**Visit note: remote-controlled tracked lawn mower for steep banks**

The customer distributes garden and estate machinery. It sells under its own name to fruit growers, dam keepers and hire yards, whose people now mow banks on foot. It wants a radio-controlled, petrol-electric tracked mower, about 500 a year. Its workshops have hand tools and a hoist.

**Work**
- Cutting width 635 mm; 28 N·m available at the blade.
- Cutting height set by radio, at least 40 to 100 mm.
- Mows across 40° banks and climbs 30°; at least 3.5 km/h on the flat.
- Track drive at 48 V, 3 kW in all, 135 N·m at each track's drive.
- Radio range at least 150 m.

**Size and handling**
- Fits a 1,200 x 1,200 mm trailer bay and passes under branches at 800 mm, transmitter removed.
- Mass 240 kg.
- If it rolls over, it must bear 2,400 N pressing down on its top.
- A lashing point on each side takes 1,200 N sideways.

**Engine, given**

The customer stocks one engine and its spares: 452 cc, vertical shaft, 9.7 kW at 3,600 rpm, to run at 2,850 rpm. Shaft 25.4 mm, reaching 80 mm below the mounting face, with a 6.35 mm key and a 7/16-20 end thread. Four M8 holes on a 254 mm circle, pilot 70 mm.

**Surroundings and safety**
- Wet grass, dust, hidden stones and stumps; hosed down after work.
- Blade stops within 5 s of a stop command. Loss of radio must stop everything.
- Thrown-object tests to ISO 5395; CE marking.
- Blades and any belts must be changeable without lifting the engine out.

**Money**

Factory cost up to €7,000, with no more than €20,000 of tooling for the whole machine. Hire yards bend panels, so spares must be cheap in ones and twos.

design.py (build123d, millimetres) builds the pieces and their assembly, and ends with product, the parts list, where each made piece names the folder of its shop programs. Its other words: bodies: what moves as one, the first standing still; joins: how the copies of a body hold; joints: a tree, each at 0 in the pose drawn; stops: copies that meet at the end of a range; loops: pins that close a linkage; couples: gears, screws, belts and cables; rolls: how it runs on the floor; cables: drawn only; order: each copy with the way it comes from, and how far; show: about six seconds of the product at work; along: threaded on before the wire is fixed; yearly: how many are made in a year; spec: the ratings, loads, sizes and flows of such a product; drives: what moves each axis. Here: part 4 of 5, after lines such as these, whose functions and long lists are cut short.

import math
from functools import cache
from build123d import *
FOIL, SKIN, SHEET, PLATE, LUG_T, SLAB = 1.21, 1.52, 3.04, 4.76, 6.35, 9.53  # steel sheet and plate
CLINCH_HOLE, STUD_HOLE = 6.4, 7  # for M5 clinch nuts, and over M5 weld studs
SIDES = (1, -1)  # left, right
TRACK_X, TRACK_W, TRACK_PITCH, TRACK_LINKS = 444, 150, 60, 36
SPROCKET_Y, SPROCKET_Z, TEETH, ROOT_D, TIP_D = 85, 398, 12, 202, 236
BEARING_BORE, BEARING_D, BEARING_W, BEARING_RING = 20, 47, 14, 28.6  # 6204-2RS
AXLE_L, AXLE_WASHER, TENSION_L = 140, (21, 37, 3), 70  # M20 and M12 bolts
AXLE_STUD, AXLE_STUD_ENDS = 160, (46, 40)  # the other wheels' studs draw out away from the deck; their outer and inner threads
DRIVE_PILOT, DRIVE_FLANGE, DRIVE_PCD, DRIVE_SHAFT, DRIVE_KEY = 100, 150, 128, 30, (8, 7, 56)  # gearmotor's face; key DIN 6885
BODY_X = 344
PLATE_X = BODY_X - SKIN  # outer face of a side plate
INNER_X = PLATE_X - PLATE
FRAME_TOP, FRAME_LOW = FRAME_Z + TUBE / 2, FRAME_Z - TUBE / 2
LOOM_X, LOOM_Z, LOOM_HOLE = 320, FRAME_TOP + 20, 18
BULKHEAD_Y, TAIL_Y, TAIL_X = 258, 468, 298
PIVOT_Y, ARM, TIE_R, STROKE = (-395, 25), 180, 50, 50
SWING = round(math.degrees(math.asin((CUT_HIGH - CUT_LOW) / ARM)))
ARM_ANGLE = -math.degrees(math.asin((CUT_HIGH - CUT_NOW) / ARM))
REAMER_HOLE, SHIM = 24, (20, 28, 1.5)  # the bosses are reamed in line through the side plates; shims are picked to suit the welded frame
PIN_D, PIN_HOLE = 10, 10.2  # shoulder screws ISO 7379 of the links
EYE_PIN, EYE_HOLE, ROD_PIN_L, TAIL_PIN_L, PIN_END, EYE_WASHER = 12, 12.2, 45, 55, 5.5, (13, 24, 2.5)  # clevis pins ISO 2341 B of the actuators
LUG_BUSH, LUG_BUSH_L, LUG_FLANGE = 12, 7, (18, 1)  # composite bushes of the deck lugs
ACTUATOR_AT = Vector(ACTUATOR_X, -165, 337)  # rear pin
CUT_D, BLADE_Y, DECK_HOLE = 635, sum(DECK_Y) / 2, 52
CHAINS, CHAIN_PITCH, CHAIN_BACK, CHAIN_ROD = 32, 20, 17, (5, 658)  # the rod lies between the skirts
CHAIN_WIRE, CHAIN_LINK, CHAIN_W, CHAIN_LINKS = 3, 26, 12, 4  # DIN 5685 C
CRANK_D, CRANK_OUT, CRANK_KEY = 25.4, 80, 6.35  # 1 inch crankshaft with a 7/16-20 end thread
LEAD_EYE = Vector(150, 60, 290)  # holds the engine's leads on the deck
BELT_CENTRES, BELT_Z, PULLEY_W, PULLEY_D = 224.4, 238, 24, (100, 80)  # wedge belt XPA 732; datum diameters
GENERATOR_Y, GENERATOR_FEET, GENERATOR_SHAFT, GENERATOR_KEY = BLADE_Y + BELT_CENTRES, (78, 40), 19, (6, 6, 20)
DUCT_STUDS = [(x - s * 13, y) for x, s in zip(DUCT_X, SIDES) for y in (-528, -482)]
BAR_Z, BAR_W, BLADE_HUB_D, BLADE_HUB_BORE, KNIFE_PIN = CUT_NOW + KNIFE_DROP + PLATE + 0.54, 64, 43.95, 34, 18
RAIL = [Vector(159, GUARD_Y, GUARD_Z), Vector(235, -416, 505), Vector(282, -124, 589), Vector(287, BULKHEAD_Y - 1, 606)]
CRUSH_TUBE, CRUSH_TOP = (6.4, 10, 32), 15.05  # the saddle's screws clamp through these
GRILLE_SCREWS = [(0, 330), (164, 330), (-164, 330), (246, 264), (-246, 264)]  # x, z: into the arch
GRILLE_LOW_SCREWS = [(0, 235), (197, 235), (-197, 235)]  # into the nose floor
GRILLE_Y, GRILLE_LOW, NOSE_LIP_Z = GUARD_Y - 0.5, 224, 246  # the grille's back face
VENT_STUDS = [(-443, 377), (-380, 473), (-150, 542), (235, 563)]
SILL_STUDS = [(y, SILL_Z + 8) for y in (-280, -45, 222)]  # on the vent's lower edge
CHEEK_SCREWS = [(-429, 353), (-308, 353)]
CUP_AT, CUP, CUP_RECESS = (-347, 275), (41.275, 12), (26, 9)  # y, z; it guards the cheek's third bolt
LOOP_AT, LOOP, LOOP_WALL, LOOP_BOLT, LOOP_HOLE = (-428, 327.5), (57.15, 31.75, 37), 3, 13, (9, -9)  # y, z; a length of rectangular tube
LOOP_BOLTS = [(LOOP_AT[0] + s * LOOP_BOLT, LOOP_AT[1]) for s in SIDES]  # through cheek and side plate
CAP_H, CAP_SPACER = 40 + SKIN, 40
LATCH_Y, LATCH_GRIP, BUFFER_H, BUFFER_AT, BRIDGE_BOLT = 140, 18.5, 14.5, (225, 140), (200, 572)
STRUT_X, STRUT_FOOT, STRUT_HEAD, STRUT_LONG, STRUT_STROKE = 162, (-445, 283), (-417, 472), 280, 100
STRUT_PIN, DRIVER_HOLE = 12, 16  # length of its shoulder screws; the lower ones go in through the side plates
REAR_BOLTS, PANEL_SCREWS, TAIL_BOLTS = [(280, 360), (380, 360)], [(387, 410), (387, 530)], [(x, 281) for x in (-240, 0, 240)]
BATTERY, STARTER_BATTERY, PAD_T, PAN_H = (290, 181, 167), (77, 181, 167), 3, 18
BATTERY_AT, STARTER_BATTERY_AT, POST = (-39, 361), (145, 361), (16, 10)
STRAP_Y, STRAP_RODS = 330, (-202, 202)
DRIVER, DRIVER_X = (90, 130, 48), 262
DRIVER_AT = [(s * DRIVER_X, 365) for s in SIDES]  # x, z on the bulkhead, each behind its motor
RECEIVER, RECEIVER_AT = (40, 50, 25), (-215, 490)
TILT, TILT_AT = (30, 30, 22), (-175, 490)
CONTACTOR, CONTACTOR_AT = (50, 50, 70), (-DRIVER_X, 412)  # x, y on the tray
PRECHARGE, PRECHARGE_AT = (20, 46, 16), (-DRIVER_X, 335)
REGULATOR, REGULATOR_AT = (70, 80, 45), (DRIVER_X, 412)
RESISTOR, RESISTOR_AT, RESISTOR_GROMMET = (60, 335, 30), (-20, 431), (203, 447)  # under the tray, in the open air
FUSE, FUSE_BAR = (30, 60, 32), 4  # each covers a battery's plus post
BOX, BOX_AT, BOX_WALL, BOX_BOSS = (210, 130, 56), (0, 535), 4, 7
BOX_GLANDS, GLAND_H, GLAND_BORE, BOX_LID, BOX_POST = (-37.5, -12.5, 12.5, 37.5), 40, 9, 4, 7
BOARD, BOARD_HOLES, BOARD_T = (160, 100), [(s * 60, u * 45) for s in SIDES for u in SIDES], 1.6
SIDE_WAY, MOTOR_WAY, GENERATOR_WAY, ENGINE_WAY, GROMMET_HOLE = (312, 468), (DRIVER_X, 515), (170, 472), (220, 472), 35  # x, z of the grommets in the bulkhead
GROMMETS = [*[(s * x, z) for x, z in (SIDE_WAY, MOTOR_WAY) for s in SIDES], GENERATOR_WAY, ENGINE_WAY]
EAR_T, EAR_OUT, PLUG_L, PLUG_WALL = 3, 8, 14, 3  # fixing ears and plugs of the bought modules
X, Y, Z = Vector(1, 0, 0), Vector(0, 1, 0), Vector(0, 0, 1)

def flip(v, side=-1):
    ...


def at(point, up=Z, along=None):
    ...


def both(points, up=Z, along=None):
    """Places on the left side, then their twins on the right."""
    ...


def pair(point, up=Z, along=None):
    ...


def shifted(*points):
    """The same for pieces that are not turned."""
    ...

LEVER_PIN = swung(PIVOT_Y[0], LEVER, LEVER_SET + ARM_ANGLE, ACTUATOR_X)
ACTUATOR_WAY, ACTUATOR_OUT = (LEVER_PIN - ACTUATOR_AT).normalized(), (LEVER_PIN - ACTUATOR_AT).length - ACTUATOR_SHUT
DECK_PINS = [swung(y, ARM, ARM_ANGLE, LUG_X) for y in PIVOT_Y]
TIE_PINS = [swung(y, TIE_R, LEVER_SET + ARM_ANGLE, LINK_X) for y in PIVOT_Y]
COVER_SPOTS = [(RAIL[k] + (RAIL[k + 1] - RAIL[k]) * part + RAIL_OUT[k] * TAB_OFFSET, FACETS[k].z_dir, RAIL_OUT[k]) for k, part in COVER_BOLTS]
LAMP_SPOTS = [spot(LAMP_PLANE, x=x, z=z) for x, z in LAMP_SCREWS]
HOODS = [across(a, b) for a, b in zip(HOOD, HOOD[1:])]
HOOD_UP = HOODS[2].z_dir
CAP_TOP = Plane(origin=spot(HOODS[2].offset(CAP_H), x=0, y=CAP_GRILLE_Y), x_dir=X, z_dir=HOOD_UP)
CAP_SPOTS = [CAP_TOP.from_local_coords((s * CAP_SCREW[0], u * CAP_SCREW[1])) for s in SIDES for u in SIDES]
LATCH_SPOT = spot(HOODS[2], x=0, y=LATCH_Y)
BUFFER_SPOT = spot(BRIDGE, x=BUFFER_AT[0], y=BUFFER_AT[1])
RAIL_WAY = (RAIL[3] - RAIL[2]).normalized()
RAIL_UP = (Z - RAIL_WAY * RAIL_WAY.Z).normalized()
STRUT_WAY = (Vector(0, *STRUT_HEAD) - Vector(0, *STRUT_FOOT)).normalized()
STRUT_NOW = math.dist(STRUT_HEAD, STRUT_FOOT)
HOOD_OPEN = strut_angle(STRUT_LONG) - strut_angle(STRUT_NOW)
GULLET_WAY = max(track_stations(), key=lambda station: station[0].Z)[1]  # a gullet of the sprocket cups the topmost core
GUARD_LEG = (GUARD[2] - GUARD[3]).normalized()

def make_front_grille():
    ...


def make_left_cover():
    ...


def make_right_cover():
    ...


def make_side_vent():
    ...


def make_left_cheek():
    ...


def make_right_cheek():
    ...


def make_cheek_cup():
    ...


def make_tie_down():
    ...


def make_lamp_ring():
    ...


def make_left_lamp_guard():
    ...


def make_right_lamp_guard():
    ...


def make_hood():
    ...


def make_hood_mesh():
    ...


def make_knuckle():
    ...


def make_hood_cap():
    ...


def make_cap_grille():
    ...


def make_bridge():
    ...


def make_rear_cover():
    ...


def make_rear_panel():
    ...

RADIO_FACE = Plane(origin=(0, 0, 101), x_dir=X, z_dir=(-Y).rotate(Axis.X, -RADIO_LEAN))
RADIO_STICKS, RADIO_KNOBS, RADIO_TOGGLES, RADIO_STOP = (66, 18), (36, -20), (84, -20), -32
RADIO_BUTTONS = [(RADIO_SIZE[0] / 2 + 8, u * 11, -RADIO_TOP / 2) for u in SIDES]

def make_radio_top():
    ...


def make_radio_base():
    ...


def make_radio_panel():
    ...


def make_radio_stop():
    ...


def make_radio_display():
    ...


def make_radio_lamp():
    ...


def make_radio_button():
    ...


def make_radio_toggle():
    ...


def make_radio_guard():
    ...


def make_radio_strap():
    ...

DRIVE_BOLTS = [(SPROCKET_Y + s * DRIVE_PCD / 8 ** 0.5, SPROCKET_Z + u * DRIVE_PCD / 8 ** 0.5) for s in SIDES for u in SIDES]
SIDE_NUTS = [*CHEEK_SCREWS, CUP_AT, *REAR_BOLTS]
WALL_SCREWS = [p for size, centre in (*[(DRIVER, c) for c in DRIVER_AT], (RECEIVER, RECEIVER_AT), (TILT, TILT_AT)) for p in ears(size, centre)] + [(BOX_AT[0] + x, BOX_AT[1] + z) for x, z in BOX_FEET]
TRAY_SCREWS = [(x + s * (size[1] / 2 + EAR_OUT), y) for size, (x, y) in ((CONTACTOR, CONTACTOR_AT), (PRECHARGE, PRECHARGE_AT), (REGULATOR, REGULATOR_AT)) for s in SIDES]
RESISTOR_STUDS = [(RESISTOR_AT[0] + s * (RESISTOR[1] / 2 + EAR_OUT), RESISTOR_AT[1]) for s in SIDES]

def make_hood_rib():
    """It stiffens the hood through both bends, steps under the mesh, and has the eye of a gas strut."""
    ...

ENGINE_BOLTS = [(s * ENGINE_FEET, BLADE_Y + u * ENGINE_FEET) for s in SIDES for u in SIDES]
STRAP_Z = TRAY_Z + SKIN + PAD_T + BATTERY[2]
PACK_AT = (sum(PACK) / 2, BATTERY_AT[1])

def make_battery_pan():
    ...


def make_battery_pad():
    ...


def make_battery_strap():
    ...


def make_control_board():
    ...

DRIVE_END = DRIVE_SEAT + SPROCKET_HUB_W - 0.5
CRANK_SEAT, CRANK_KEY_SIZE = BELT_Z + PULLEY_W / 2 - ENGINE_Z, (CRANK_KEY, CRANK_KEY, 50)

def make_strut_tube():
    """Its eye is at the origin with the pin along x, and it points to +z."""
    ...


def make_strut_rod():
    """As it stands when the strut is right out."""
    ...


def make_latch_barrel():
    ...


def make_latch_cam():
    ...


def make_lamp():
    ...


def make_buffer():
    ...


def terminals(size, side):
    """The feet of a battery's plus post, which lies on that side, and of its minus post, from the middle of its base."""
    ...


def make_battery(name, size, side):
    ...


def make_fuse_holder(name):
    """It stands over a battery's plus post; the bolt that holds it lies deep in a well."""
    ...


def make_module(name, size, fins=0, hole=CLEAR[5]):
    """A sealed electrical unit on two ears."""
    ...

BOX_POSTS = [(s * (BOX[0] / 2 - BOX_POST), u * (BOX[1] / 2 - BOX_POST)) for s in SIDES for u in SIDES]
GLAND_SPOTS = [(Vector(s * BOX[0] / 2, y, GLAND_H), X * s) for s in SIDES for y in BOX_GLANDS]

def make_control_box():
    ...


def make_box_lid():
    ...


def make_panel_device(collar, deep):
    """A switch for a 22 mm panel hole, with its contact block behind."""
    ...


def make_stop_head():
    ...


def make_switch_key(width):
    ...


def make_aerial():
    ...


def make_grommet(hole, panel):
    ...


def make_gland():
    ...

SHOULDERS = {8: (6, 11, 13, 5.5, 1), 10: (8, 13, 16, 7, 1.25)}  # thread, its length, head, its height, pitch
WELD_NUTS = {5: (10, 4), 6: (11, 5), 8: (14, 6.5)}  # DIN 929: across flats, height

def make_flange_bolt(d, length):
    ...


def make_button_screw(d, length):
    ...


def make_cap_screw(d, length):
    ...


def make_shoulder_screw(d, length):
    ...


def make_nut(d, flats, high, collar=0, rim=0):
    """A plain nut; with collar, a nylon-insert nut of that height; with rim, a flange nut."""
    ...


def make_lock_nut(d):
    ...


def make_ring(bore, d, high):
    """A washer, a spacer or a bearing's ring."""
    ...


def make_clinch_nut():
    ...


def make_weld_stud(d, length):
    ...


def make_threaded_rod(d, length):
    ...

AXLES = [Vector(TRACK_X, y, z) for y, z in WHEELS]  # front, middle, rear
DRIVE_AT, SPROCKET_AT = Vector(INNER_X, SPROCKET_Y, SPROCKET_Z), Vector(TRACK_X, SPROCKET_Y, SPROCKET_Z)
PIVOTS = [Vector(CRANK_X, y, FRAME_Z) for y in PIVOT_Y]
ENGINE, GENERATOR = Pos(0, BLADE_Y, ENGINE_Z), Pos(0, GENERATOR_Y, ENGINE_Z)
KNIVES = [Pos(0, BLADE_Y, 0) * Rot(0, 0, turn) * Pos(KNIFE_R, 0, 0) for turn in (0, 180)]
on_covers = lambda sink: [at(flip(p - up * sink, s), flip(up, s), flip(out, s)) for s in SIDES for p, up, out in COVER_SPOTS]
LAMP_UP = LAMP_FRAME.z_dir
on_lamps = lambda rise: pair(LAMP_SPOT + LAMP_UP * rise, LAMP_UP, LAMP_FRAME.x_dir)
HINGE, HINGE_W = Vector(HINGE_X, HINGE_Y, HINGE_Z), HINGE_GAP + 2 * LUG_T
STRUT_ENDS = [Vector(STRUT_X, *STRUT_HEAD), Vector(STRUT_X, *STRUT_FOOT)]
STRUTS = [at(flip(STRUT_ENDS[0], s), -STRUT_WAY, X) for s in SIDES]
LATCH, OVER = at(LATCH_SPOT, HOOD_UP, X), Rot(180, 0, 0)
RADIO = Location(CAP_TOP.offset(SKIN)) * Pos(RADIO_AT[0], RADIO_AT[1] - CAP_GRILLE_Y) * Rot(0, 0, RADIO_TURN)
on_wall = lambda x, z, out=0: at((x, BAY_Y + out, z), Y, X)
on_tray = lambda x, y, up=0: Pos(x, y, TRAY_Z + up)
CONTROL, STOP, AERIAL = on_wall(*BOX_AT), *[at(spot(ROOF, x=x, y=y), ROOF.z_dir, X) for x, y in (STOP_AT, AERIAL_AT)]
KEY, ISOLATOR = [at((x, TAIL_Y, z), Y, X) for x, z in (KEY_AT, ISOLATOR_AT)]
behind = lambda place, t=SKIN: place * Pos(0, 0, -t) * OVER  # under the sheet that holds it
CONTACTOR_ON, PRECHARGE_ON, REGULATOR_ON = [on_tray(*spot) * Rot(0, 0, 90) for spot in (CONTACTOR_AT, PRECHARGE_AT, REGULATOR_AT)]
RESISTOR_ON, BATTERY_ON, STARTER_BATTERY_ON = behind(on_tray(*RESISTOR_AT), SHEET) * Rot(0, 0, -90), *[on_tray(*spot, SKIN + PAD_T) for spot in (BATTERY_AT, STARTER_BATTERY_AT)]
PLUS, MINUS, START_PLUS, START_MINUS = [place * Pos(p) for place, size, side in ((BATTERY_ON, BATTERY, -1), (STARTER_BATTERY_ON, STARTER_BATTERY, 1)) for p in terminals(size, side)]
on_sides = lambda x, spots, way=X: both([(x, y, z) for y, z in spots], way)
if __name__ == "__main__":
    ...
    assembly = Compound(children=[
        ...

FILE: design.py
        Pos(0, GRILLE_Y, 0) * make_front_grille(),  # Front grille-1
        *[at((x, GRILLE_Y - SKIN, z), -Y) * make_flange_bolt(6, 12) for x, z in GRILLE_SCREWS + GRILLE_LOW_SCREWS],  # Grille bolt
        make_left_cheek(),  # Left cheek-1
        make_right_cheek(),  # Right cheek-1
        *[at((s * (BODY_X + LOOP[1] / 2), *LOOP_AT), Z, Y * s) * make_tie_down() for s in SIDES],  # Tie down
        *[p * make_flange_bolt(6, 20) for p in on_sides(INNER_X, LOOP_BOLTS, -X)],  # Tie down bolt
        *[p * make_lock_nut(6) for p in on_sides(BODY_X + LOOP_WALL, LOOP_BOLTS)],  # Tie down nut
        *[p * make_button_screw(6, 12) for p in on_sides(BODY_X, CHEEK_SCREWS)],  # Cheek screw
        *[p * make_cheek_cup() for p in on_sides(BODY_X, [CUP_AT])],  # Cheek cup
        *[p * make_flange_bolt(6, 16) for p in on_sides(BODY_X + CUP[1] - CUP_RECESS[1], [CUP_AT])],  # Cup bolt
        make_left_cover(),  # Left cover-1
        make_right_cover(),  # Right cover-1
        *[p * make_flange_bolt(6, 12) for p in on_covers(0)],  # Cover bolt
        *[Pos(x, 0, 0) * make_side_vent() for x in (PLATE_X - SKIN, -PLATE_X)],  # Side vent
        *[p * make_weld_stud(5, 12) for p in both([(PLATE_X, y, z) for y, z in VENT_STUDS], -X)],  # Vent stud
        *[p * make_nut(5, 8, 5, rim=11.8) for p in both([(PLATE_X - SKIN, y, z) for y, z in VENT_STUDS], -X)],  # Vent nut
        *[p * make_weld_stud(5, 12) for p in on_sides(PLATE_X - SKIN, SILL_STUDS, -X)],  # Sill stud
        *[p * make_nut(5, 8, 5, rim=11.8) for p in on_sides(PLATE_X - SKIN - SHEET, SILL_STUDS, -X)],  # Sill nut
        *[p * make_lamp() for p in on_lamps(0)],  # Headlight
        *[behind(p) * make_nut(10, 16, 5) for p in on_lamps(0)],  # Headlight nut
        *[p * Rot(turn, 0, 0) * make_lamp_ring() for p, turn in zip(on_lamps(FOIL / 2), (0, 180))],  # Lamp ring
        on_lamps(FOIL)[0] * make_left_lamp_guard(),  # Left lamp guard-1
        on_lamps(FOIL)[1] * make_right_lamp_guard(),  # Right lamp guard-1
        *[p * Pos(0, 0, FOIL) * make_button_screw(5, 10) for p in both(LAMP_SPOTS, LAMP_UP)],  # Lamp screw
        *[behind(p) * make_clinch_nut() for p in both(LAMP_SPOTS, LAMP_UP)],  # Lamp nut

        make_hood(),  # Hood-1
        make_hood_mesh(),  # Hood mesh-1
        *[at(flip(HINGE, s), HOODS[0].z_dir, X) * make_knuckle() for s in SIDES],  # Knuckle
        *[p * make_cap_screw(8, 40) for p in pair(HINGE - X * HINGE_W / 2, -X)],  # Hinge screw
        *[p * make_lock_nut(8) for p in pair(HINGE + X * HINGE_W / 2, X)],  # Hinge nut
        *[p * make_hood_rib() for p in shifted((STRUT_X + (STRUT_PIN + PLATE) / 2, 0, 0))],  # Hood rib
        *[p * make_strut_tube() for p in STRUTS],  # Gas strut tube
        *[p * Pos(0, 0, STRUT_NOW - STRUT_LONG) * make_strut_rod() for p in STRUTS],  # Gas strut rod
        *[p * make_shoulder_screw(8, STRUT_PIN) for end, u in zip(STRUT_ENDS, SIDES) for p in pair(end + X * u * STRUT_PIN / 2, -X * u)],  # Strut screw
        *[p * make_nut(6, 10, 3) for p in on_sides(STRUT_X + STRUT_PIN / 2 + PLATE, [STRUT_HEAD])],  # Strut nut
        make_hood_cap(),  # Hood cap-1
        Location(CAP_TOP) * make_cap_grille(),  # Cap grille-1
        *[at(p - HOOD_UP * CAP_H, HOOD_UP) * make_ring(5.3, 10, CAP_SPACER) for p in CAP_SPOTS],  # Cap spacer
        *[at(p + HOOD_UP * SKIN, HOOD_UP) * make_button_screw(5, 50) for p in CAP_SPOTS],  # Cap screw
        *[behind(at(p - HOOD_UP * CAP_H, HOOD_UP)) * make_clinch_nut() for p in CAP_SPOTS],  # Cap nut
        LATCH * make_latch_barrel(),  # Latch barrel-1
        LATCH * make_latch_cam(),  # Latch cam-1
        LATCH * make_nut(19, 22, 3),  # Latch nut-1
        make_bridge(),  # Bridge-1

        *[p * make_flange_bolt(6, 12) for p in pair((BRIDGE_BOLT[0], BULKHEAD_Y - SHEET, BRIDGE_BOLT[1]), -Y)],  # Bridge bolt
        *[p * make_buffer() for p in pair(BUFFER_SPOT, HOOD_UP)],  # Hood buffer
        *[behind(p, SHEET) * make_nut(5, 8, 5, rim=11.8) for p in pair(BUFFER_SPOT, HOOD_UP)],  # Buffer nut
        make_rear_cover(),  # Rear cover-1
        *[p * make_flange_bolt(6, 12) for p in both([(BODY_X, y, z) for y, z in REAR_BOLTS], X)],  # Rear cover bolt
        make_rear_panel(),  # Rear panel-1
        *[p * make_button_screw(5, 10) for p in both([(BODY_X, y, z) for y, z in PANEL_SCREWS], X)],  # Panel screw
        *[p * make_clinch_nut() for p in both([(PLATE_X - SKIN, y, z) for y, z in PANEL_SCREWS], -X)],  # Panel nut
        *[at((x, TAIL_Y, z), Y) * make_flange_bolt(6, 12) for x, z in TAIL_BOLTS],  # Panel bolt

        on_tray(*PACK_AT) * make_battery_pan(),  # Battery pan-1
        on_tray(*PACK_AT, SKIN) * make_battery_pad(),  # Battery pad-1
        BATTERY_ON * make_battery("drive battery", BATTERY, -1),  # Drive battery-1
        STARTER_BATTERY_ON * make_battery("starter battery", STARTER_BATTERY, 1),  # Starter battery-1
        PLUS * make_fuse_holder("main fuse"),  # Main fuse-1
        START_PLUS * make_fuse_holder("service fuse"),  # Service fuse-1
        *[p * Pos(0, 0, POST[1] + FUSE_BAR) * make_flange_bolt(8, 12) for p in (PLUS, START_PLUS)],  # Post bolt
        Pos(0, STRAP_Y, STRAP_Z) * make_battery_strap(),  # Battery strap-1
        *[Pos(x, STRAP_Y, STRAP_Z + 12) * make_threaded_rod(6, 200) for x in STRAP_RODS],  # Strap rod
        *[p * make_lock_nut(6) for x in STRAP_RODS for p in (at((x, STRAP_Y, FRAME_TOP), -Z), at((x, STRAP_Y, STRAP_Z + SKIN)))],  # Strap nut
        *[on_wall(x, z) * make_module("driver", DRIVER, 8) for x, z in DRIVER_AT],  # Motor driver
        on_wall(*RECEIVER_AT) * make_module("receiver", RECEIVER),  # Receiver-1
        on_wall(*TILT_AT) * make_module("tilt switch", TILT),  # Tilt switch-1
        *[on_wall(x, z, EAR_T) * make_button_screw(5, 12) for x, z in WALL_SCREWS],  # Bulkhead screw
        CONTACTOR_ON * make_module("contactor", CONTACTOR),  # Contactor-1
        PRECHARGE_ON * make_module("precharge", PRECHARGE),  # Precharge resistor-1
        REGULATOR_ON * make_module("regulator", REGULATOR),  # Charge regulator-1
        RESISTOR_ON * make_module("resistor", RESISTOR, hole=STUD_HOLE),  # Braking resistor-1
        *[behind(on_tray(x, y), SHEET + EAR_T) * make_nut(5, 8, 5, rim=11.8) for x, y in RESISTOR_STUDS],  # Resistor nut
        on_tray(*RESISTOR_GROMMET) * make_grommet(LOOM_HOLE, SHEET),  # Tray grommet-1
        *[on_tray(x, y, EAR_T) * make_button_screw(5, 12) for x, y in TRAY_SCREWS],  # Tray screw
        CONTROL * make_control_box(),  # Control box-1
        CONTROL * Pos(0, 0, BOX_WALL + BOX_BOSS) * make_control_board(),  # Control board-1
        *[CONTROL * Pos(x, y, BOX_WALL + BOX_BOSS + BOARD_T) * make_button_screw(3, 6) for x, y in BOARD_HOLES],  # Board screw
        CONTROL * Pos(0, 0, BOX[2]) * make_box_lid(),  # Box lid-1
        *[CONTROL * Pos(x, y, BOX[2] + BOX_LID) * make_button_screw(5, 10) for x, y in BOX_POSTS],  # Lid screw
        *[CONTROL * at(p, way, Z) * make_gland() for p, way in GLAND_SPOTS],  # Cable gland
        *[CONTROL * at(p - way * BOX_WALL, -way, Z) * make_nut(16, 22, 4) for p, way in GLAND_SPOTS],  # Gland nut
        *[p * make_grommet(GROMMET_HOLE, SHEET) for p in (*[on_wall(x, z) for x, z in GROMMETS], at(LEAD_EYE + Y * SHEET / 2, Y))],  # Grommet
        STOP * make_panel_device(11, 47),  # Stop button-1
        STOP * make_stop_head(),  # Stop button head-1
        KEY * make_panel_device(9, 47),  # Key switch-1
        KEY * make_switch_key(24),  # Key-1
        ISOLATOR * make_panel_device(9, 60),  # Isolator-1
        ISOLATOR * make_switch_key(48),  # Isolator handle-1
        *[behind(p) * make_ring(22, 29, 6) for p in (STOP, KEY, ISOLATOR)],  # Switch nut
        AERIAL * make_aerial(),  # Aerial-1
        behind(AERIAL) * make_nut(12, 18, 6),  # Aerial nut-1

        RADIO * make_radio_top(),  # Transmitter top-1
        RADIO * make_radio_base(),  # Transmitter base-1
        RADIO * make_radio_panel(),  # Transmitter panel-1
        RADIO * make_radio_stop(),  # Transmitter stop-1
        RADIO * make_radio_display(),  # Transmitter display-1
        *[RADIO * Location(RADIO_FACE) * Pos(s * RADIO_TOGGLES[0], RADIO_TOGGLES[1], 2) * make_radio_toggle() for s in SIDES],  # Transmitter toggle
        *[RADIO * Location(RADIO_FACE) * Pos(12 * k, 2, 2) * make_radio_lamp() for k in (-1, 0, 1)],  # Transmitter lamp
        *[RADIO * Location(RADIO_FACE) * p * make_radio_button() for p in both(RADIO_BUTTONS, X)],  # Transmitter button
        RADIO * make_radio_guard(),  # Transmitter guard-1
        RADIO * make_radio_strap(),  # Transmitter strap-1
    ])


# ================================================================ the product
BLUE, CHARCOAL, SILVER, BLACK, ZINC = "#1ba1dc paint", "#3d444e paint", "#c4c8cc paint", "#1e2124 paint", "zinc steel"
STEEL, THIN, IRON = "mild steel S235", "steel DC01", "ductile iron"
MADE = {
    (STEEL, CHARCOAL): ["Side rail", "Cross tube", "Pivot boss", "Side plate", "Nose floor", "Bulkhead", "Tray", "Actuator bracket", "Strut foot", "Track beam", "Outrigger web", "Outrigger cap",
                        "Gusset", "Deck", "Deck lug", "Deck rib", "Hatch strip", "Belt cover", "Pedestal", "Tie down", "Knuckle", "Hood rib", "Drive rib", "Cable eye", "Bridge",
                        "Clevis cheek", "Vent tab", "Lead eye", "Cheek cup"],
    (STEEL, BLUE): ["Front guard", "Guard elbow", "Left rail", "Right rail", "Grille arch", "Guard foot", "Hinge lug", "Cover tab", "Rail flange"],
    (STEEL, ZINC): ["Inner sleeve", "Front sleeve", "Outer sleeve", "Tension fork", "Tension block", "Beam spacer", "End washer", "Front crank", "Crank hub", "Rear crank", "Crank pin", "Tie bar",
                    "Engine pulley", "Generator pulley", "Inner lever", "Chain rod"],
    ("steel C45", ZINC): ["Lift shaft"],
    ("structural steel S355", BLACK): ["Blade hub", "Blade bar"],
    ("structural steel S355", BLUE): ["Roll bar", "Saddle"],
    ("wear steel 450 HB", BLACK): ["Knife"],
    (IRON, BLACK): ["Idler", "Road roller", "Sprocket"],
    (THIN, CHARCOAL): ["Left cheek", "Right cheek", "Left cover", "Right cover", "Hood", "Hood mesh", "Rear cover", "Rear panel", "Chain comb", "Battery pan", "Battery strap",
                       "Lamp ring", "Left lamp guard", "Right lamp guard"],
    (THIN, BLUE): ["Side vent", "Cap grille"],
    (THIN, BLACK): ["Front grille", "Exhaust duct"],
    (THIN, SILVER): ["Hood cap"],
    ("rubber EPDM", "black rubber"): ["Battery pad"],
    ("FR4", "green plastic"): ["Control board"],
}
STANDARD = {  # screws without a lock nut go in with medium thread locker
    "ISO7089 M20": ["Axle washer"], "ISO7040 M20": ["Axle nut"], "ISO4032 M20": ["Inner axle nut"], "ISO7089 M12": ["Pin washer"], f"ISO4017 M12x{TENSION_L}": ["Tension screw"], "ISO4032 M12": ["Tension nut"],
    "CLINCH M5": ["Comb nut", "Lamp nut", "Cap nut", "Panel nut"], "ISO7380 M5x10": ["Comb screw", "Lamp screw", "Panel screw", "Lid screw"], "ISO7380 M5x12": ["Bulkhead screw", "Tray screw"], "ISO7380 M5x50": ["Cap screw"],
    "ISO7380 M6x12": ["Cheek screw"], "ISO7380 M3x6": ["Board screw"], "ISO4762 M6x45": ["Saddle screw"], "ISO4762 M8x40": ["Hinge screw"], "ISO7040 M6": ["Saddle nut", "Strap nut", "Tie down nut"],
    "ISO7040 M8": ["Hinge nut"], "ISO7040 M12": ["Knife nut"], "ISO4035 M6": ["Strut nut"], "ISO4035 M10": ["Headlight nut"], "ISO4035 M12": ["Aerial nut"], "ROD M6x200": ["Strap rod"],
    "GLAND M16": ["Cable gland"],
}
PITCH = {3: 0.5, 5: 0.8, 6: 1, 8: 1.25, 10: 1.5, 11.11: 1.27, 12: 1.75, 16: 1.5, 19: 1, 20: 2.5, 22: 1.5}


def thread(male, d, start, end, x=0, y=0):
    return {"male": male, "d": d, "pitch": PITCH[d], "from": [x, y, start], "to": [x, y, end]}


def post_thread(size, side):
    post = terminals(size, side)[0]
    return thread(False, 8, post.Z + POST[1], post.Z, post.X, post.Y)


def unit(name, material, finish, grams, *threads, **words):
    return {"bought": name, "material": material, "finish": finish, "grams": grams, **({"threads": list(threads)} if threads else {}), **words}


def flange_bolt(d, length, grams):
    return unit(f"hex flange bolt M{d} x {length}, class 8.8, zinc plated, DIN 6921, with locking patch", "steel", ZINC, grams, thread(True, d, -2 * PITCH[d], -length))


def shoulder_screw(d, length, grams):
    size, long = SHOULDERS[d][:2]
    return unit(f"shoulder screw {d} x {length}, M{size}, ISO 7379, 12.9, with locking patch", "steel", "blackened steel", grams, thread(True, size, -2.25 * PITCH[size], -long))


def weld_nut(d, grams):
    return unit(f"hexagon weld nut M{d}, DIN 929", "mild steel", CHARCOAL, grams, thread(False, d, 0, WELD_NUTS[d][1]))


def clevis_pin(length, grams):
    return unit(f"clevis pin ISO2341 B {EYE_PIN} x {length}, 3.2 mm cross hole, zinc-plated", "free-cutting steel", ZINC, grams)


def key(size, grams):
    return unit("parallel key DIN6885 A {} x {} x {}, steel C45".format(*size), "steel C45", "steel", grams)


GEARMOTOR = "brushless planetary gear motor 48 V 1500 W, 30:1, 100 rpm, 135 N m, with spring brake and Hall sensors"
PETROL = ("petrol engine 452 cc, 9.7 kW at 3600 rpm, governor set to 2850 rpm, vertical shaft, with automatic choke, electric starter, energise-to-run fuel cut-off solenoid, "
          "12 V charging coil, shielded spark-arresting muffler and tank")
ALTERNATOR, LIFTER = "permanent-magnet generator 56 V 1500 W, three-phase", f"electric linear actuator 12 V, 2000 N, 6 mm/s, stroke {STROKE}, self-locking, with end switches and position potentiometer"
GAS_STRUT, QUARTER_TURN = f"gas spring with eyes 8/18, stroke {STRUT_STROKE}, length {STRUT_LONG}, 150 N", "quarter-turn cam latch M19, wing handle"
E_STOP, KEY_SWITCH, MAIN_SWITCH = "emergency stop switch, red mushroom head, 22 mm, 2 NC, IP65", "panel key switch 22 mm, 2 positions, maintained, 12 V 20 A", "battery isolator switch 22 mm, 60 V 100 A"
BEARING = f"sealed deep groove ball bearing 6204-2RS, {BEARING_BORE} x {BEARING_D} x {BEARING_W}"
TRANSMITTER = "radio transmitter 433 MHz, 200 m, IP65, with its battery for 40 h"
FLANGE_NUT = unit("serrated flange nut M5, class 8, zinc plated, DIN 6923", "steel", ZINC, 2.1, thread(False, 5, 0, 5))
UNITS = {
    "Track": unit(f"rubber track {TRACK_W} x {TRACK_PITCH} x {TRACK_LINKS}, steel cords and cores, with roller rails", "rubber", "black rubber", 11000),
    "Bearing outer ring": unit(BEARING, "bearing steel 100Cr6", "steel", 74), "Bearing inner ring": unit(BEARING, "bearing steel 100Cr6", "steel", 32),
    "Axle bolt": unit(f"hexagon bolt ISO 4014 M20 x {AXLE_L}, class 8.8, zinc plated", "steel", ZINC, 400, thread(True, 20, 52 - AXLE_L, -AXLE_L)),
    "Axle stud": unit(f"double-end stud DIN 835 M20 x {AXLE_STUD - AXLE_STUD_ENDS[1]}, class 8.8, zinc plated", "steel", ZINC, 360,
                      thread(True, 20, 0, -AXLE_STUD_ENDS[0]), thread(True, 20, AXLE_STUD_ENDS[1] - AXLE_STUD, -AXLE_STUD)),
    **dict.fromkeys(["Beam bolt", "Sprocket bolt"], flange_bolt(10, 25, 30.1)), "Reducer bolt": flange_bolt(10, 16, 25.5),
    **dict.fromkeys(["Pedestal bolt", "Pulley bolt", "Rail bolt"], flange_bolt(8, 16, 15.9)), "Engine bolt": flange_bolt(8, 20, 17.2), "Post bolt": flange_bolt(8, 12, 14.6),
    **dict.fromkeys(["Generator bolt", "Lug bolt"], flange_bolt(8, 25, 18.8)), **dict.fromkeys(["Belt cover bolt", "Cup bolt"], flange_bolt(6, 16, 8.2)),
    **dict.fromkeys(["Bulkhead nut", "Tray nut"], weld_nut(5, 2)), **dict.fromkeys(["Pedestal nut", "Generator nut", "Lug nut"], weld_nut(8, 6)),
    **dict.fromkeys(["Side nut", "Nose nut", "Bridge nut", "Tail nut"], weld_nut(6, 3)),
    "Foot stud": unit("weld stud M8 x 20, ISO 13918 PT, steel 4.8, copper plated", "mild steel", ZINC, 8, thread(True, 8, 2, 20)),
    "Foot nut": unit("serrated flange nut M8, class 8, zinc plated, DIN 6923", "steel", ZINC, 7.5, thread(False, 8, 0, 8)),
    "Crush tube": unit("steel spacer {} x {} x {}".format(*CRUSH_TUBE), "mild steel", BLUE, 11.6), "Rail plug": unit("flush tube insert for a 1 1/4 inch round tube", "HDPE", "black plastic", 2.7),
    **dict.fromkeys(["Grille bolt", "Cover bolt", "Bridge bolt", "Rear cover bolt", "Panel bolt"], flange_bolt(6, 12, 7.5)), "Tie down bolt": flange_bolt(6, 20, 8.9),
    **dict.fromkeys(["Tie bar screw", "Deck lug screw"], shoulder_screw(PIN_D, 10, 20.4)), "Rod pin": clevis_pin(ROD_PIN_L, 49), "Tail pin": clevis_pin(TAIL_PIN_L, 58),
    "Split pin": unit("steel cotter 3.2 x 20 to ISO 1234, zinc plated", "mild steel", ZINC, 1.4), "Crank shim": unit("shim ring {} x {} x {}, steel, DIN 988".format(*SHIM), "steel", "steel", 3.5),
    "Lug bush": unit(f"flanged composite bush {PIN_D} x {LUG_BUSH} x {LUG_BUSH_L}, flange {LUG_FLANGE[0]}", "mild steel strip with sintered bronze and PTFE lining", "tin-plated steel", 2.9),
    "Strut screw": shoulder_screw(8, STRUT_PIN, 12), **dict.fromkeys(["Vent nut", "Sill nut", "Duct nut", "Resistor nut", "Buffer nut"], FLANGE_NUT),
    **dict.fromkeys(["Vent stud", "Sill stud", "Duct stud", "Resistor stud"], unit("weld stud M5 x 12, ISO 13918 PT, steel 4.8, copper plated", "mild steel", ZINC, 1.9, thread(True, 5, 1.2, 12))),
    "Blade bolt": unit("hex flange bolt 7/16-20 UNF x 3, grade 8, zinc plated", "steel", ZINC, 75, thread(True, 11.11, -40, -76.2)),
    "Knife bolt": unit(f"mower blade shoulder bolt M12, shoulder {KNIFE_PIN}, class 10.9", "steel", ZINC, 68, thread(True, 12, -4, -26)),
    "Pulley washer": unit("large washer ISO 7093 M8, zinc plated", "steel", ZINC, 6.3),
    "Sprocket key": key(DRIVE_KEY, 24), "Generator key": key(GENERATOR_KEY, 5.3), "Crankshaft key": unit("parallel key 1/4 x 1/4 x 2 inch, steel C45", "steel C45", "steel", 15),
    "Spring pin": unit("slotted spring pin ISO 8752 8 x 32, heavy duty, 42.76 kN", "spring steel", "blackened steel", 7),
    "Pivot bush": unit("flanged sintered bronze bush 3/4 x 7/8 x 1 1/2 inch, oiled", "sintered bronze", "bronze", 30),
    "Cap spacer": unit(f"aluminium spacer 5.3 x 10 x {CAP_SPACER}", "aluminium", "aluminium", 6),
    "Chain": unit(f"link chain DIN5685-C {CHAIN_WIRE} x {CHAIN_LINK}, {CHAIN_LINKS} links, 55 kg, zinc-plated", "mild steel", ZINC, 15.2),  # a strand is drawn stiff; it swings, and trails on the ground at low cuts
    "V-belt": unit("cogged wedge V-belt XPA 732, 12.7 x 10", "rubber", "black rubber", 80, flexible=True),
    "Reducer": unit(GEARMOTOR, "aluminium", BLACK, 3300, *[thread(False, 10, 0, -12, y - SPROCKET_Y, z - SPROCKET_Z) for y, z in DRIVE_BOLTS]),
    "Reducer shaft": unit(GEARMOTOR, "steel", "steel", 850, thread(False, 10, DRIVE_END, DRIVE_END - 25)),
    "Track motor": unit(GEARMOTOR, "aluminium", BLACK, 5200), "Track brake": unit(GEARMOTOR, "steel", BLACK, 1200),
    "Actuator": unit(LIFTER, "aluminium", "aluminium", 900), "Actuator rod": unit(LIFTER, "stainless steel", "chrome", 280),
    "Engine block": unit(PETROL, "aluminium", "aluminium", 21300, *[thread(False, 8, 0, 18, x, y - BLADE_Y) for x, y in ENGINE_BOLTS]),
    "Engine shroud": unit(PETROL, "steel", BLACK, 3000), "Muffler": unit(PETROL, "steel", "blackened steel", 2400), "Air cleaner": unit(PETROL, "PP", "black plastic", 1100),
    "Starter": unit(PETROL, "steel", BLACK, 1500), "Fuel tank": unit(PETROL, "HDPE", "black plastic", 900),
    "Crankshaft": unit(PETROL, "steel", "steel", 780, thread(False, 11.11, -CRANK_OUT, 32 - CRANK_OUT)),
    "Generator": unit(ALTERNATOR, "aluminium", "aluminium", 5500),
    "Generator shaft": unit(ALTERNATOR, "steel", "steel", 280, thread(False, 8, CRANK_SEAT - PULLEY_W + 0.5, CRANK_SEAT - PULLEY_W + 19.5)),
    "Gas strut tube": unit(GAS_STRUT, STEEL, BLACK, 108), "Gas strut rod": unit(GAS_STRUT, "steel", "chrome", 76),
    "Latch barrel": unit(QUARTER_TURN, "zinc", "chrome", 20, thread(True, 19, 4, -1)), "Latch cam": unit(QUARTER_TURN, "zinc", "chrome", 30),
    "Latch nut": unit("panel nut M19 x 1, zinc plated", "steel", ZINC, 3, thread(False, 19, 0, 3)),
    "Hood buffer": unit(f"rubber buffer 20 x {BUFFER_H} with M5 stud", "rubber", "black rubber", 9, thread(True, 5, -0.5, -10)),
    "Headlight": unit("LED headlight 12 V 6 W, IP67, hollow M10 stud", "aluminium", "#f2f4f5 plastic", 45, thread(True, 10, -0.5, -12)),
    "Drive battery": unit("lithium iron phosphate battery 48 V 20 Ah, with 100 A protection board, thermistor and CAN port, sealed to IP65", "ABS", "black plastic", 9000, post_thread(BATTERY, -1)),
    "Starter battery": unit("sealed lead-acid battery 12 V 18 Ah", "ABS", "black plastic", 5000, post_thread(STARTER_BATTERY, 1)),
    "Motor driver": unit("brushless motor driver 48 V 50 A, with a brake output that is dead without its 12 V enable input, IP65", "aluminium", "aluminium", 700),
    "Charge regulator": unit("three-phase charge controller 48 V 30 A, with CAN, low-speed cut-off, 50 A dump-load chopper and separate generator brake input, IP65", "aluminium", "aluminium", 450),
    "Braking resistor": unit("aluminium-clad braking resistor 1.2 ohm 500 W, 5 kW for 5 s, IP65", "aluminium", "aluminium", 1000),
    "Precharge resistor": unit("aluminium-clad resistor 100 ohm 50 W, with flying leads", "aluminium", "aluminium", 35),
    "Receiver": unit("industrial radio receiver 433 MHz 12 V, serial output and two monitored stop relays, IP65", "ABS", "black plastic", 70),
    "Tilt switch": unit("roll-over tilt switch 60 degrees, 12 V 2 A, NC", "ABS", "black plastic", 35), "Contactor": unit("sealed dc contactor 48 V 100 A, coil 12 V 6 W, IP67", "PA6", "black plastic", 380),
    "Main fuse": unit("covered battery-post fuse holder with fuse 100 A 58 V", "PA6", "red plastic", 90),
    "Service fuse": unit("covered battery-post fuse holder with fuses 125 A and 20 A, 32 V", "PA6", "red plastic", 90),
    "Control box": unit("polycarbonate enclosure {} x {} x {}, IP65, with wall lugs and brass inserts".format(*BOX), "PC", "grey plastic", 330,
                        *[thread(False, 3, BOX_WALL + BOX_BOSS, BOX_WALL, x, y) for x, y in BOARD_HOLES], *[thread(False, 5, BOX[2], BOX[2] - 10, x, y) for x, y in BOX_POSTS]),
    "Box lid": unit("polycarbonate enclosure lid {} x {}, with gasket".format(*BOX), "PC", "grey plastic", 130),  # its foamed-in gasket is left out
    "Grommet": unit(f"push-in rubber grommet for a {GROMMET_HOLE} hole, 3 mm panel", "rubber", "black rubber", 4.5),
    "Loom grommet": unit(f"push-in rubber grommet for an {LOOM_HOLE} hole, 6.4 mm panel", "rubber", "black rubber", 2.7),
    "Tray grommet": unit(f"push-in rubber grommet for an {LOOM_HOLE} hole, 3 mm panel", "rubber", "black rubber", 2),
    "Gland nut": unit("lock nut M16 x 1.5 for a cable gland", "PA6", "black plastic", 1, thread(False, 16, 0, 4)),
    "Stop button": unit(E_STOP, "PA6", "yellow plastic", 42, thread(True, 22, -0.5, -14)), "Stop button head": unit(E_STOP, "PA6", "red plastic", 14),
    "Key switch": unit(KEY_SWITCH, "PA6", "black plastic", 60, thread(True, 22, -0.5, -14)), "Key": unit(KEY_SWITCH, "brass", "chrome", 10),
    "Isolator": unit(MAIN_SWITCH, "PA6", "black plastic", 90, thread(True, 22, -0.5, -14)), "Isolator handle": unit(MAIN_SWITCH, "PA6", "red plastic", 12),
    "Switch nut": unit("fixing ring M22 x 1.5", "PA6", "grey plastic", 4, thread(False, 22, 0, 6)),
    "Aerial": unit("puck aerial 433 MHz, M12 stud", "ABS", "black plastic", 40, thread(True, 12, -0.5, -14)),
    **{f"Transmitter {part}": unit(TRANSMITTER, material, finish, grams) for part, material, finish, grams in (
        ("top", "PA6", "#1ba1dc plastic", 300), ("base", "PA6", "black plastic", 750), ("panel", "PA6", "black plastic", 300), ("stop", "PA6", "red plastic", 15), ("display", "glass", "#b9c6cc plastic", 10),
        ("toggle", "brass", "chrome", 8), ("button", "PA6", "black plastic", 1), ("lamp", "PC", "#1ba1dc plastic", 0.1), ("guard", "PA6", "black plastic", 200), ("strap", "fabric", "black fabric", 60))},
}
PIECES = {**{name: {"folder": name.lower().replace(" ", "_"), "material": material, "finish": finish} for (material, finish), names in MADE.items() for name in names},
          **{name: {"bought": size, **({} if "GLAND" in size else {"finish": ZINC})} for size, names in STANDARD.items() for name in names}, **UNITS}
PIECES["Hinge screw"]["finish"] = "blackened steel"


def named(name, *numbers):
    return [f"{name}-{k}" for k in numbers]


def run_of(name, count, block=0):
    """The copies of a piece, count at a time; block 0 is the left side or the first."""
    return named(name, *range(block * count + 1, (block + 1) * count + 1))


def one(*names, k=0):
    return [f"{name}-{k + 1}" for name in names]


def joined(how, host, *guests):
    return [[guest, host, how] for guest in guests]


HANDS = ("left", "right")
WHEEL_NAMES = [f"{hand} {wheel}" for hand in HANDS for wheel in ("front idler", "road roller", "rear idler")]
WHEEL_COPIES = ["Idler-1", "Road roller-1", "Idler-2", "Idler-3", "Road roller-2", "Idler-4"]
ENGINE_PARTS = one("Engine block", "Engine shroud", "Muffler", "Air cleaner", "Starter", "Fuel tank")
DECK_GROMMET = f"Grommet-{len(GROMMETS) + 1}"
RADIO_PARTS = [f"Transmitter {part}-1" for part in ("base", "top", "panel", "stop", "display", "toggle", "guard", "strap")] + ["Transmitter toggle-2", *run_of("Transmitter lamp", 3), *run_of("Transmitter button", 4)]

BODIES = {
    "chassis": one("Side rail"),
    **{name: [copy, *run_of("Bearing outer ring", 2, n)] for n, (name, copy) in enumerate(zip(WHEEL_NAMES, WHEEL_COPIES))},
    **{f"{hand} {body}": copies for k, hand in enumerate(HANDS) for body, copies in (
        ("sprocket", one("Reducer shaft", "Sprocket key", "Sprocket", "End washer", "Sprocket bolt", k=k)),
        ("rear crank", one("Rear crank", "Crank pin", k=k) + one("Tie bar screw", "Deck lug screw", k=2 * k + 1)),
        ("tie bar", one("Tie bar", k=k)), ("actuator", one("Actuator", k=k)), ("actuator rod", one("Actuator rod", k=k)), ("knife", one("Knife", k=k)),
        ("strut tube", one("Gas strut tube", k=k)), ("strut rod", one("Gas strut rod", k=k)))},
    "front cranks": ["Lift shaft-1", *[c for k in (0, 1) for c in one("Front crank", "Crank hub", "Inner lever", "Spring pin", "Rod pin", "Pin washer", "Split pin", k=k) + one("Tie bar screw", "Deck lug screw", k=2 * k)]],
    "deck": [*one("Deck", "Belt cover", "Pedestal", "Lead eye", "Generator", "V-belt"), DECK_GROMMET, *ENGINE_PARTS, *[c for name, count in (
        ("Deck rib", 2), ("Deck lug", 4), ("Lug bush", 4), ("Lug nut", 8), ("Lug bolt", 8), ("Hatch strip", 2), ("Belt cover bolt", 6), ("Pedestal nut", 6), ("Generator nut", 4), ("Chain comb", 2),
        ("Comb nut", 12), ("Comb screw", 12), ("Chain rod", 2), ("Chain", 2 * CHAINS), ("Pedestal bolt", 6), ("Engine bolt", 4), ("Generator bolt", 4)) for c in run_of(name, count)]],
    "rotor": [*one("Crankshaft", "Crankshaft key", "Engine pulley", "Blade hub", "Blade bar", "Blade bolt"), *run_of("Knife bolt", 2), *run_of("Knife nut", 2)],
    "generator rotor": one("Generator shaft", "Generator key", "Generator pulley", "Pulley washer", "Pulley bolt"),
    "hood": [*one("Hood", "Hood mesh", "Hood cap", "Cap grille", "Latch barrel", "Latch nut"), *run_of("Strut screw", 2),
             *[c for name, count in (("Knuckle", 2), ("Hood rib", 2), ("Strut nut", 2), ("Cap spacer", 4), ("Cap screw", 4), ("Cap nut", 4)) for c in run_of(name, count)]],
    "latch": one("Latch cam"), "transmitter": RADIO_PARTS,
}

JOINS = [
    *joined("weld", "Cross tube-1", "Nose floor-1", *run_of("Strut foot", 2)), *joined("weld", "Cross tube-2", "Bulkhead-1", "Tray-1"), *joined("weld", "Tray-1", "Cross tube-3", "Battery pan-1"), ["Battery pad-1", "Battery pan-1", "glue"],
    ["Grille arch-1", "Front guard-1", "weld"], *joined("weld", "Front guard-1", *run_of("Hinge lug", 4), *run_of("Guard elbow", 2), "Left rail-1", "Right rail-1"), *joined("weld", "Roll bar-1", *run_of("Saddle", 2)),
    *joined("weld", "Nose floor-1", *run_of("Nose nut", 3), *run_of("Foot stud", 4), *run_of("Duct stud", len(DUCT_STUDS))), *joined("weld", "Bulkhead-1", *run_of("Bulkhead nut", len(WALL_SCREWS)), *run_of("Bridge nut", 2)),
    *joined("weld", "Tray-1", *run_of("Tray nut", len(TRAY_SCREWS)), *run_of("Tail nut", 3), *run_of("Resistor stud", 2)), *joined("weld", "Pedestal-1", "Lead eye-1", *run_of("Pedestal nut", 6), *run_of("Generator nut", 4)),
    *joined("weld", "Deck-1", *run_of("Deck rib", 2), *run_of("Hatch strip", 2)), ["Blade hub-1", "Blade bar-1", "weld"],
    *[join for n in range(4) for join in (*joined("weld", f"Deck lug-{n + 1}", *run_of("Lug nut", 2, n)), [*one("Lug bush", "Deck lug", k=n), "press"])],
    *joined("weld", "Hood-1", "Hood mesh-1", *run_of("Hood rib", 2), *run_of("Knuckle", 2)), *joined("press", "Hood-1", *run_of("Cap nut", 4)), *joined("press", "Rear panel-1", *run_of("Panel nut", 4)),
    *joined("snap", "Bulkhead-1", *run_of("Grommet", len(GROMMETS))), [DECK_GROMMET, "Lead eye-1", "snap"], ["Tray grommet-1", "Tray-1", "snap"],
    *[join for n, wheel in enumerate(WHEEL_COPIES) for join in joined("press", wheel, *run_of("Bearing outer ring", 2, n))],
]
for k, hand in enumerate(("Left", "Right")):
    rail, plate, beam, webs = *one("Side rail", "Side plate", "Track beam", k=k), run_of("Outrigger web", 2, k)
    eyes = run_of("Drive rib", 2, k) + one("Cable eye", k=k)
    JOINS += [
        *joined("weld", rail, *eyes), *joined("weld", plate, *eyes, *run_of("Side nut", len(SIDE_NUTS), k), *run_of("Vent tab", 3, k)), *[[grommet, eye, "snap"] for grommet, eye in zip(run_of("Loom grommet", 3, k), eyes)],
        *joined("weld", rail, *run_of("Cross tube", 3), *run_of("Pivot boss", 2, k), plate, *one("Actuator bracket", k=k)),
        *joined("weld", plate, "Nose floor-1", "Bulkhead-1", "Tray-1", *webs, *run_of("Gusset", 2, k)), *joined("weld", beam, *webs, *run_of("Gusset", 2, k)), *joined("weld", f"Outrigger cap-{k + 1}", *webs),
        *joined("weld", f"{hand} rail-1", *run_of("Cover tab", 4, k), *one("Rail flange", k=k), *run_of("Crush tube", 2, k)), [f"Rail plug-{k + 1}", f"{hand} rail-1", "press"], [f"{hand} lamp guard-1", *one("Lamp ring", k=k), "weld"],
        *joined("weld", f"{hand} cover-1", *run_of("Vent stud", 4, k)), *joined("weld", f"Side vent-{k + 1}", *run_of("Sill stud", 3, k)), *joined("press", f"{hand} cover-1", *run_of("Lamp nut", 4, k)),
        [*one("Guard elbow", "Guard foot", k=k), "weld"], *joined("weld", f"Crank hub-{k + 1}", *one("Front crank", "Inner lever", k=k)), [*one("Clevis cheek", "Actuator bracket", k=k), "weld"],
        [*one("Rear crank", "Crank pin", k=k), "weld"], *joined("press", f"Spring pin-{k + 1}", "Lift shaft-1", f"Crank hub-{k + 1}"),
        *[[bush, boss, "press"] for bush, boss in zip(run_of("Pivot bush", 2, k), run_of("Pivot boss", 2, k))],
        *joined("press", f"Chain comb-{k + 1}", *run_of("Comb nut", 6, k)),
        *joined("rests", f"Chain rod-{k + 1}", f"Chain comb-{k + 1}", *run_of("Chain", CHAINS, k)),  # the rod runs through each top link; the second links can't pass the slots, so it can't lift out
    ]


def hinge(name, on, moves, point, axis=X, **words):
    return {"name": name, "type": "hinge", "on": on, "moves": moves, "at": list(point), "axis": list(axis), **words}


def slide(name, on, moves, point, axis, low, high, **words):
    return {**hinge(name, on, moves, point, axis, range=[low, high], **words), "type": "slide"}


def loop(a, b, point):
    return {"between": [a, b], "at": list(point), "axis": list(X)}


JOINTS = [  # front axles and generator slide in slots to tension track and belt, and count as clamped where they are set
    *[hinge(f"{hand} track", "chassis", f"{hand} sprocket", flip(SPROCKET_AT, s)) for hand, s in zip(HANDS, SIDES)],
    *[hinge(name, "chassis", name, p) for name, p in zip(WHEEL_NAMES, [place.position for place in shifted(*AXLES)])],
    hinge("lift", "chassis", "front cranks", PIVOTS[0], range=[-SWING - ARM_ANGLE, -ARM_ANGLE]), hinge("deck pin", "front cranks", "deck", DECK_PINS[0]),
    *[joint for hand, s in zip(HANDS, SIDES) for joint in (
        hinge(f"{hand} rear crank", "chassis", f"{hand} rear crank", flip(PIVOTS[1], s)), hinge(f"{hand} tie bar", "front cranks", f"{hand} tie bar", flip(TIE_PINS[0], s)),
        hinge(f"{hand} actuator eye", "chassis", f"{hand} actuator", flip(ACTUATOR_AT, s)),
        slide(f"{hand} actuator", f"{hand} actuator", f"{hand} actuator rod", flip(LEVER_PIN, s), ACTUATOR_WAY, -ACTUATOR_OUT - 0.5, STROKE - ACTUATOR_OUT + 0.5))],  # with the run-on past its end switches
    hinge("blade", "deck", "rotor", ENGINE.position, -Z), hinge("generator", "deck", "generator rotor", GENERATOR.position, -Z),
    *[hinge(f"{hand} knife", "rotor", f"{hand} knife", p.position + Z * BAR_Z, Z, holds_by="load") for hand, p in zip(HANDS, KNIVES)],
    hinge("hood", "chassis", "hood", HINGE, range=[0, HOOD_OPEN], after={"latch": 90}, holds_by=one("Gas strut tube", "Gas strut rod")),
    hinge("latch", "hood", "latch", LATCH_SPOT, HOOD_UP, range=[0, 90], holds_by=one("Latch barrel", "Latch cam")),
    *[joint for hand, s in zip(HANDS, SIDES) for joint in (
        hinge(f"{hand} strut eye", "hood", f"{hand} strut tube", flip(STRUT_ENDS[0], s)),
        slide(f"{hand} gas strut", f"{hand} strut tube", f"{hand} strut rod", flip(STRUT_ENDS[1], s), -STRUT_WAY, 0, STRUT_LONG - STRUT_NOW))],
    slide("transmitter", "hood", "transmitter", RADIO.position, HOOD_UP, 0, 100, loose=True),
]
LOOPS = [closed for hand, s in zip(HANDS, SIDES) for closed in (
    loop("deck", f"{hand} rear crank", flip(DECK_PINS[1], s)), loop(f"{hand} rear crank", f"{hand} tie bar", flip(TIE_PINS[1], s)),
    loop(f"{hand} actuator rod", "front cranks", flip(LEVER_PIN, s)), loop(f"{hand} strut rod", "chassis", flip(STRUT_ENDS[1], s)))]


def put(copies, way, travel=60):
    """way is a direction, or a list of moves from the place outward."""
    return {"put": copies, "path": [list(move) for move in way]} if isinstance(way, list) else {"put": copies, "from": list(way), "travel": travel}


def group(name, first, steps, way, travel=60):
    """Builds a group aside on its first copies, and puts it in."""
    return [{"group": name, "steps": [{"put": first}, *steps]}, put(["@" + name], way, travel)]


def both_sides(steps):
    """The steps for the left side, then for the right; steps takes the side's block, its sign and its way out."""
    return [step for k, s in enumerate(SIDES) for step in steps(k, s, X * s)]


def chassis_side(k, s, out):
    return [put(one("Side rail", k=k), out), put(run_of("Pivot boss", 2, k), -out), put(one("Actuator bracket", k=k), -out), put(one("Clevis cheek", k=k), -out), put(one("Side plate", k=k), out), put(run_of("Outrigger web", 2, k) + run_of("Gusset", 2, k), out),
            put(one("Outrigger cap", k=k), out + Z), put(one("Track beam", k=k), -Z), put(run_of("Drive rib", 2, k) + one("Cable eye", k=k) + run_of("Vent tab", 3, k), Z),
            put(run_of("Side nut", len(SIDE_NUTS), k), -out, 10)]


def wheel_steps(n):
    """A wheel gets its bearings and sleeve, and goes into the beam from below; its bolt or stud goes in from outside."""
    k, place = divmod(n, 3)
    out, (outer, inner), stud = X * SIDES[k], run_of("Axle washer", 2, n), 2 * k + place - 1
    bearings = [put(one("Bearing outer ring", "Bearing inner ring", k=2 * n + i), out * u, 30) for i, u in enumerate(SIDES)]
    wheel = group(WHEEL_NAMES[n], [WHEEL_COPIES[n]], [bearings[0], put(one("Inner sleeve", k=n), -out), bearings[1]], -Z, 150)
    if place == 0:
        return [*wheel, put(run_of("Front sleeve", 2, k), -Z), put([outer], out, 10), put(one("Axle bolt", k=k), out, AXLE_L + 5), put([inner], -out, 40), put(one("Axle nut", k=k), -out, 40)]
    return [*wheel, put(run_of("Outer sleeve", 2, stud), -Z), put(one("Axle stud", k=stud), out, AXLE_STUD), put([inner], -out, 30), put(one("Inner axle nut", k=stud), -out, 30),
            put([outer], out, 40), put(one("Axle nut", k=2 + stud), out, 40)]

def undercarriage(k, s, out):
    return [*group(f"{HANDS[k]} tensioner", one("Tension screw", k=k), [put(one("Tension nut", k=k), -Y), put(one("Tension block", k=k), -Y)], -Z, 60), put(run_of("Beam spacer", 3, k), -Z),
            put(run_of("Beam bolt", 4, k), out, 30), put(run_of("Beam bolt", 4, k + 2), -out, 30), put(one("Tension fork", k=k), -Z), *[step for n in range(3) for step in wheel_steps(3 * k + n)],
            put(one("Reducer", "Track motor", "Track brake", "Reducer shaft", k=k), -out, 140), put(run_of("Reducer bolt", 4, k), out, 20), put(one("Sprocket key", k=k), GULLET_WAY, 15),
            put(one("Sprocket", k=k), out), put(one("End washer", k=k), out), put(one("Sprocket bolt", k=k), out), put(run_of("Pivot bush", 2, k), -out), put(run_of("Loom grommet", 3, k), Y, 14)]


def cranks(k, s, out):
    return [put(run_of("Crank shim", 2, k), -out, 10), *group(f"{HANDS[k]} front crank", one("Front crank", k=k), [put(one("Crank hub", k=k), -out), put(one("Inner lever", k=k), -out)], Z, 150),
            *group(f"{HANDS[k]} rear crank", one("Rear crank", k=k), [put(one("Crank pin", k=k), -out)], -out, 60)]


def linkage(k, s, out):
    """The lugs are pinned to the cranks while the frame is empty; the deck is then bolted up to them from below."""
    lugs = [step for n in (2 * k, 2 * k + 1) for step in group(f"lug {n + 1}", one("Deck lug", k=n), [put(run_of("Lug nut", 2, n), Z, 10), put(one("Lug bush", k=n), out, 10)], -out, 40)]
    return [put(one("Spring pin", k=k), Z, 40), put(one("Tie bar", k=k), [Y * 45, -out * 70, -Z * 200]), put(run_of("Tie bar screw", 2, k), -out, 50), *lugs, put(run_of("Deck lug screw", 2, k), -out, 40),
            put(one("Actuator", "Actuator rod", k=k), Z, 100), put(one("Rod pin", "Tail pin", k=k), -out, 60), put(named("Pin washer", k + 1, k + 3), out, 15), put(named("Split pin", k + 1, k + 3), Z, 30)]


def curtain(k, s, out):
    """The comb is loaded on the bench."""
    inward = Y * s
    return [*group(f"comb {k + 1}", one("Chain comb", k=k), [put(run_of("Comb nut", 6, k), inward, 5), put(run_of("Chain", CHAINS, k), -Z, 30), put(one("Chain rod", k=k), out, CHAIN_ROD[1])], -Z, 120),
            put(run_of("Comb screw", 6, k), -inward, 15)]


def frame_side(k, s, out):
    return [put(one(("Left rail", "Right rail")[k]), flip((RAIL[1] - RAIL[0]).normalized(), s)), put(one("Guard elbow", k=k), flip(-GUARD_LEG, s)), put(one("Guard foot", k=k), -Z),
            put(one("Rail flange", k=k), -Z), put(run_of("Hinge lug", 2, k), Z), put(run_of("Crush tube", 2, k), flip(RAIL_UP, s), 40),
            *[put([tab], flip(way, s), 30) for tab, (p, up, way) in zip(run_of("Cover tab", 4, k), COVER_SPOTS)], put(one("Rail plug", k=k), flip(RAIL_WAY, s), 20)]


def covers(k, s, out):
    hand, up = ("Left", "Right")[k], flip(LAMP_UP, s)
    return [put(one(f"{hand} cheek"), [out * 8, -Y * 200]), put(run_of("Cheek screw", 2, k), out, 15), put(one("Cheek cup", k=k), out, 15), put(one("Cup bolt", k=k), out, 30),
            put(one("Tie down", k=k), out), put(run_of("Tie down bolt", 2, k), -out, 25), put(run_of("Tie down nut", 2, k), [out * 12, Z * 40]),
            *group(f"{HANDS[k]} cover", one(f"{hand} cover"), [
                put(run_of("Vent stud", 4, k), -out, 10), put(run_of("Lamp nut", 4, k), -up, 5),
                *group(f"{HANDS[k]} vent", one("Side vent", k=k), [put(run_of("Sill stud", 3, k), -out, 10)], -out, 15), put(run_of("Vent nut", 4, k), -out, 15),
                put(one("Headlight", k=k), up, 20), put(one("Headlight nut", k=k), -up, 15),
                *group(f"{HANDS[k]} bezel", one("Lamp ring", k=k), [put(one(f"{hand} lamp guard"), up, 20)], up, 20), put(run_of("Lamp screw", 4, k), up, 15)], [out * 14, Z * 300]),
            *[put([bolt], flip(way, s), 15) for bolt, (p, way, along) in zip(run_of("Cover bolt", 4, k), COVER_SPOTS)],
            *[put([nut], [-out * 15, Z * 95, -out * 115, Y * (-420 - y), -Z * 195, -Y * 200]) for nut, (y, z) in zip(run_of("Sill nut", 3, k), SILL_STUDS)]]  # from inside, where the open hood lets a hand in


def switch(copies, nut, way):
    return [put(copies, way, 70), put([nut], -way, 70)]


ORDER = [
    {"put": run_of("Cross tube", 3)}, *both_sides(chassis_side), put(run_of("Strut foot", 2), Z),
    *group("nose", one("Nose floor"), [put(run_of("Nose nut", 3), Y, 10), put(run_of("Foot stud", 4) + run_of("Duct stud", len(DUCT_STUDS)), Z, 10)], -Z),
    *group("bulkhead", one("Bulkhead"), [put(run_of("Bulkhead nut", len(WALL_SCREWS)), -Y, 10), put(run_of("Bridge nut", 2), Y, 10)], Z),
    *group("tray", one("Tray"), [put(run_of("Tray nut", len(TRAY_SCREWS)) + run_of("Resistor stud", 2), -Z, 10), put(run_of("Tail nut", 3), -Y, 10), put(one("Battery pan"), Z)], [Z * 14, Y * 250]),
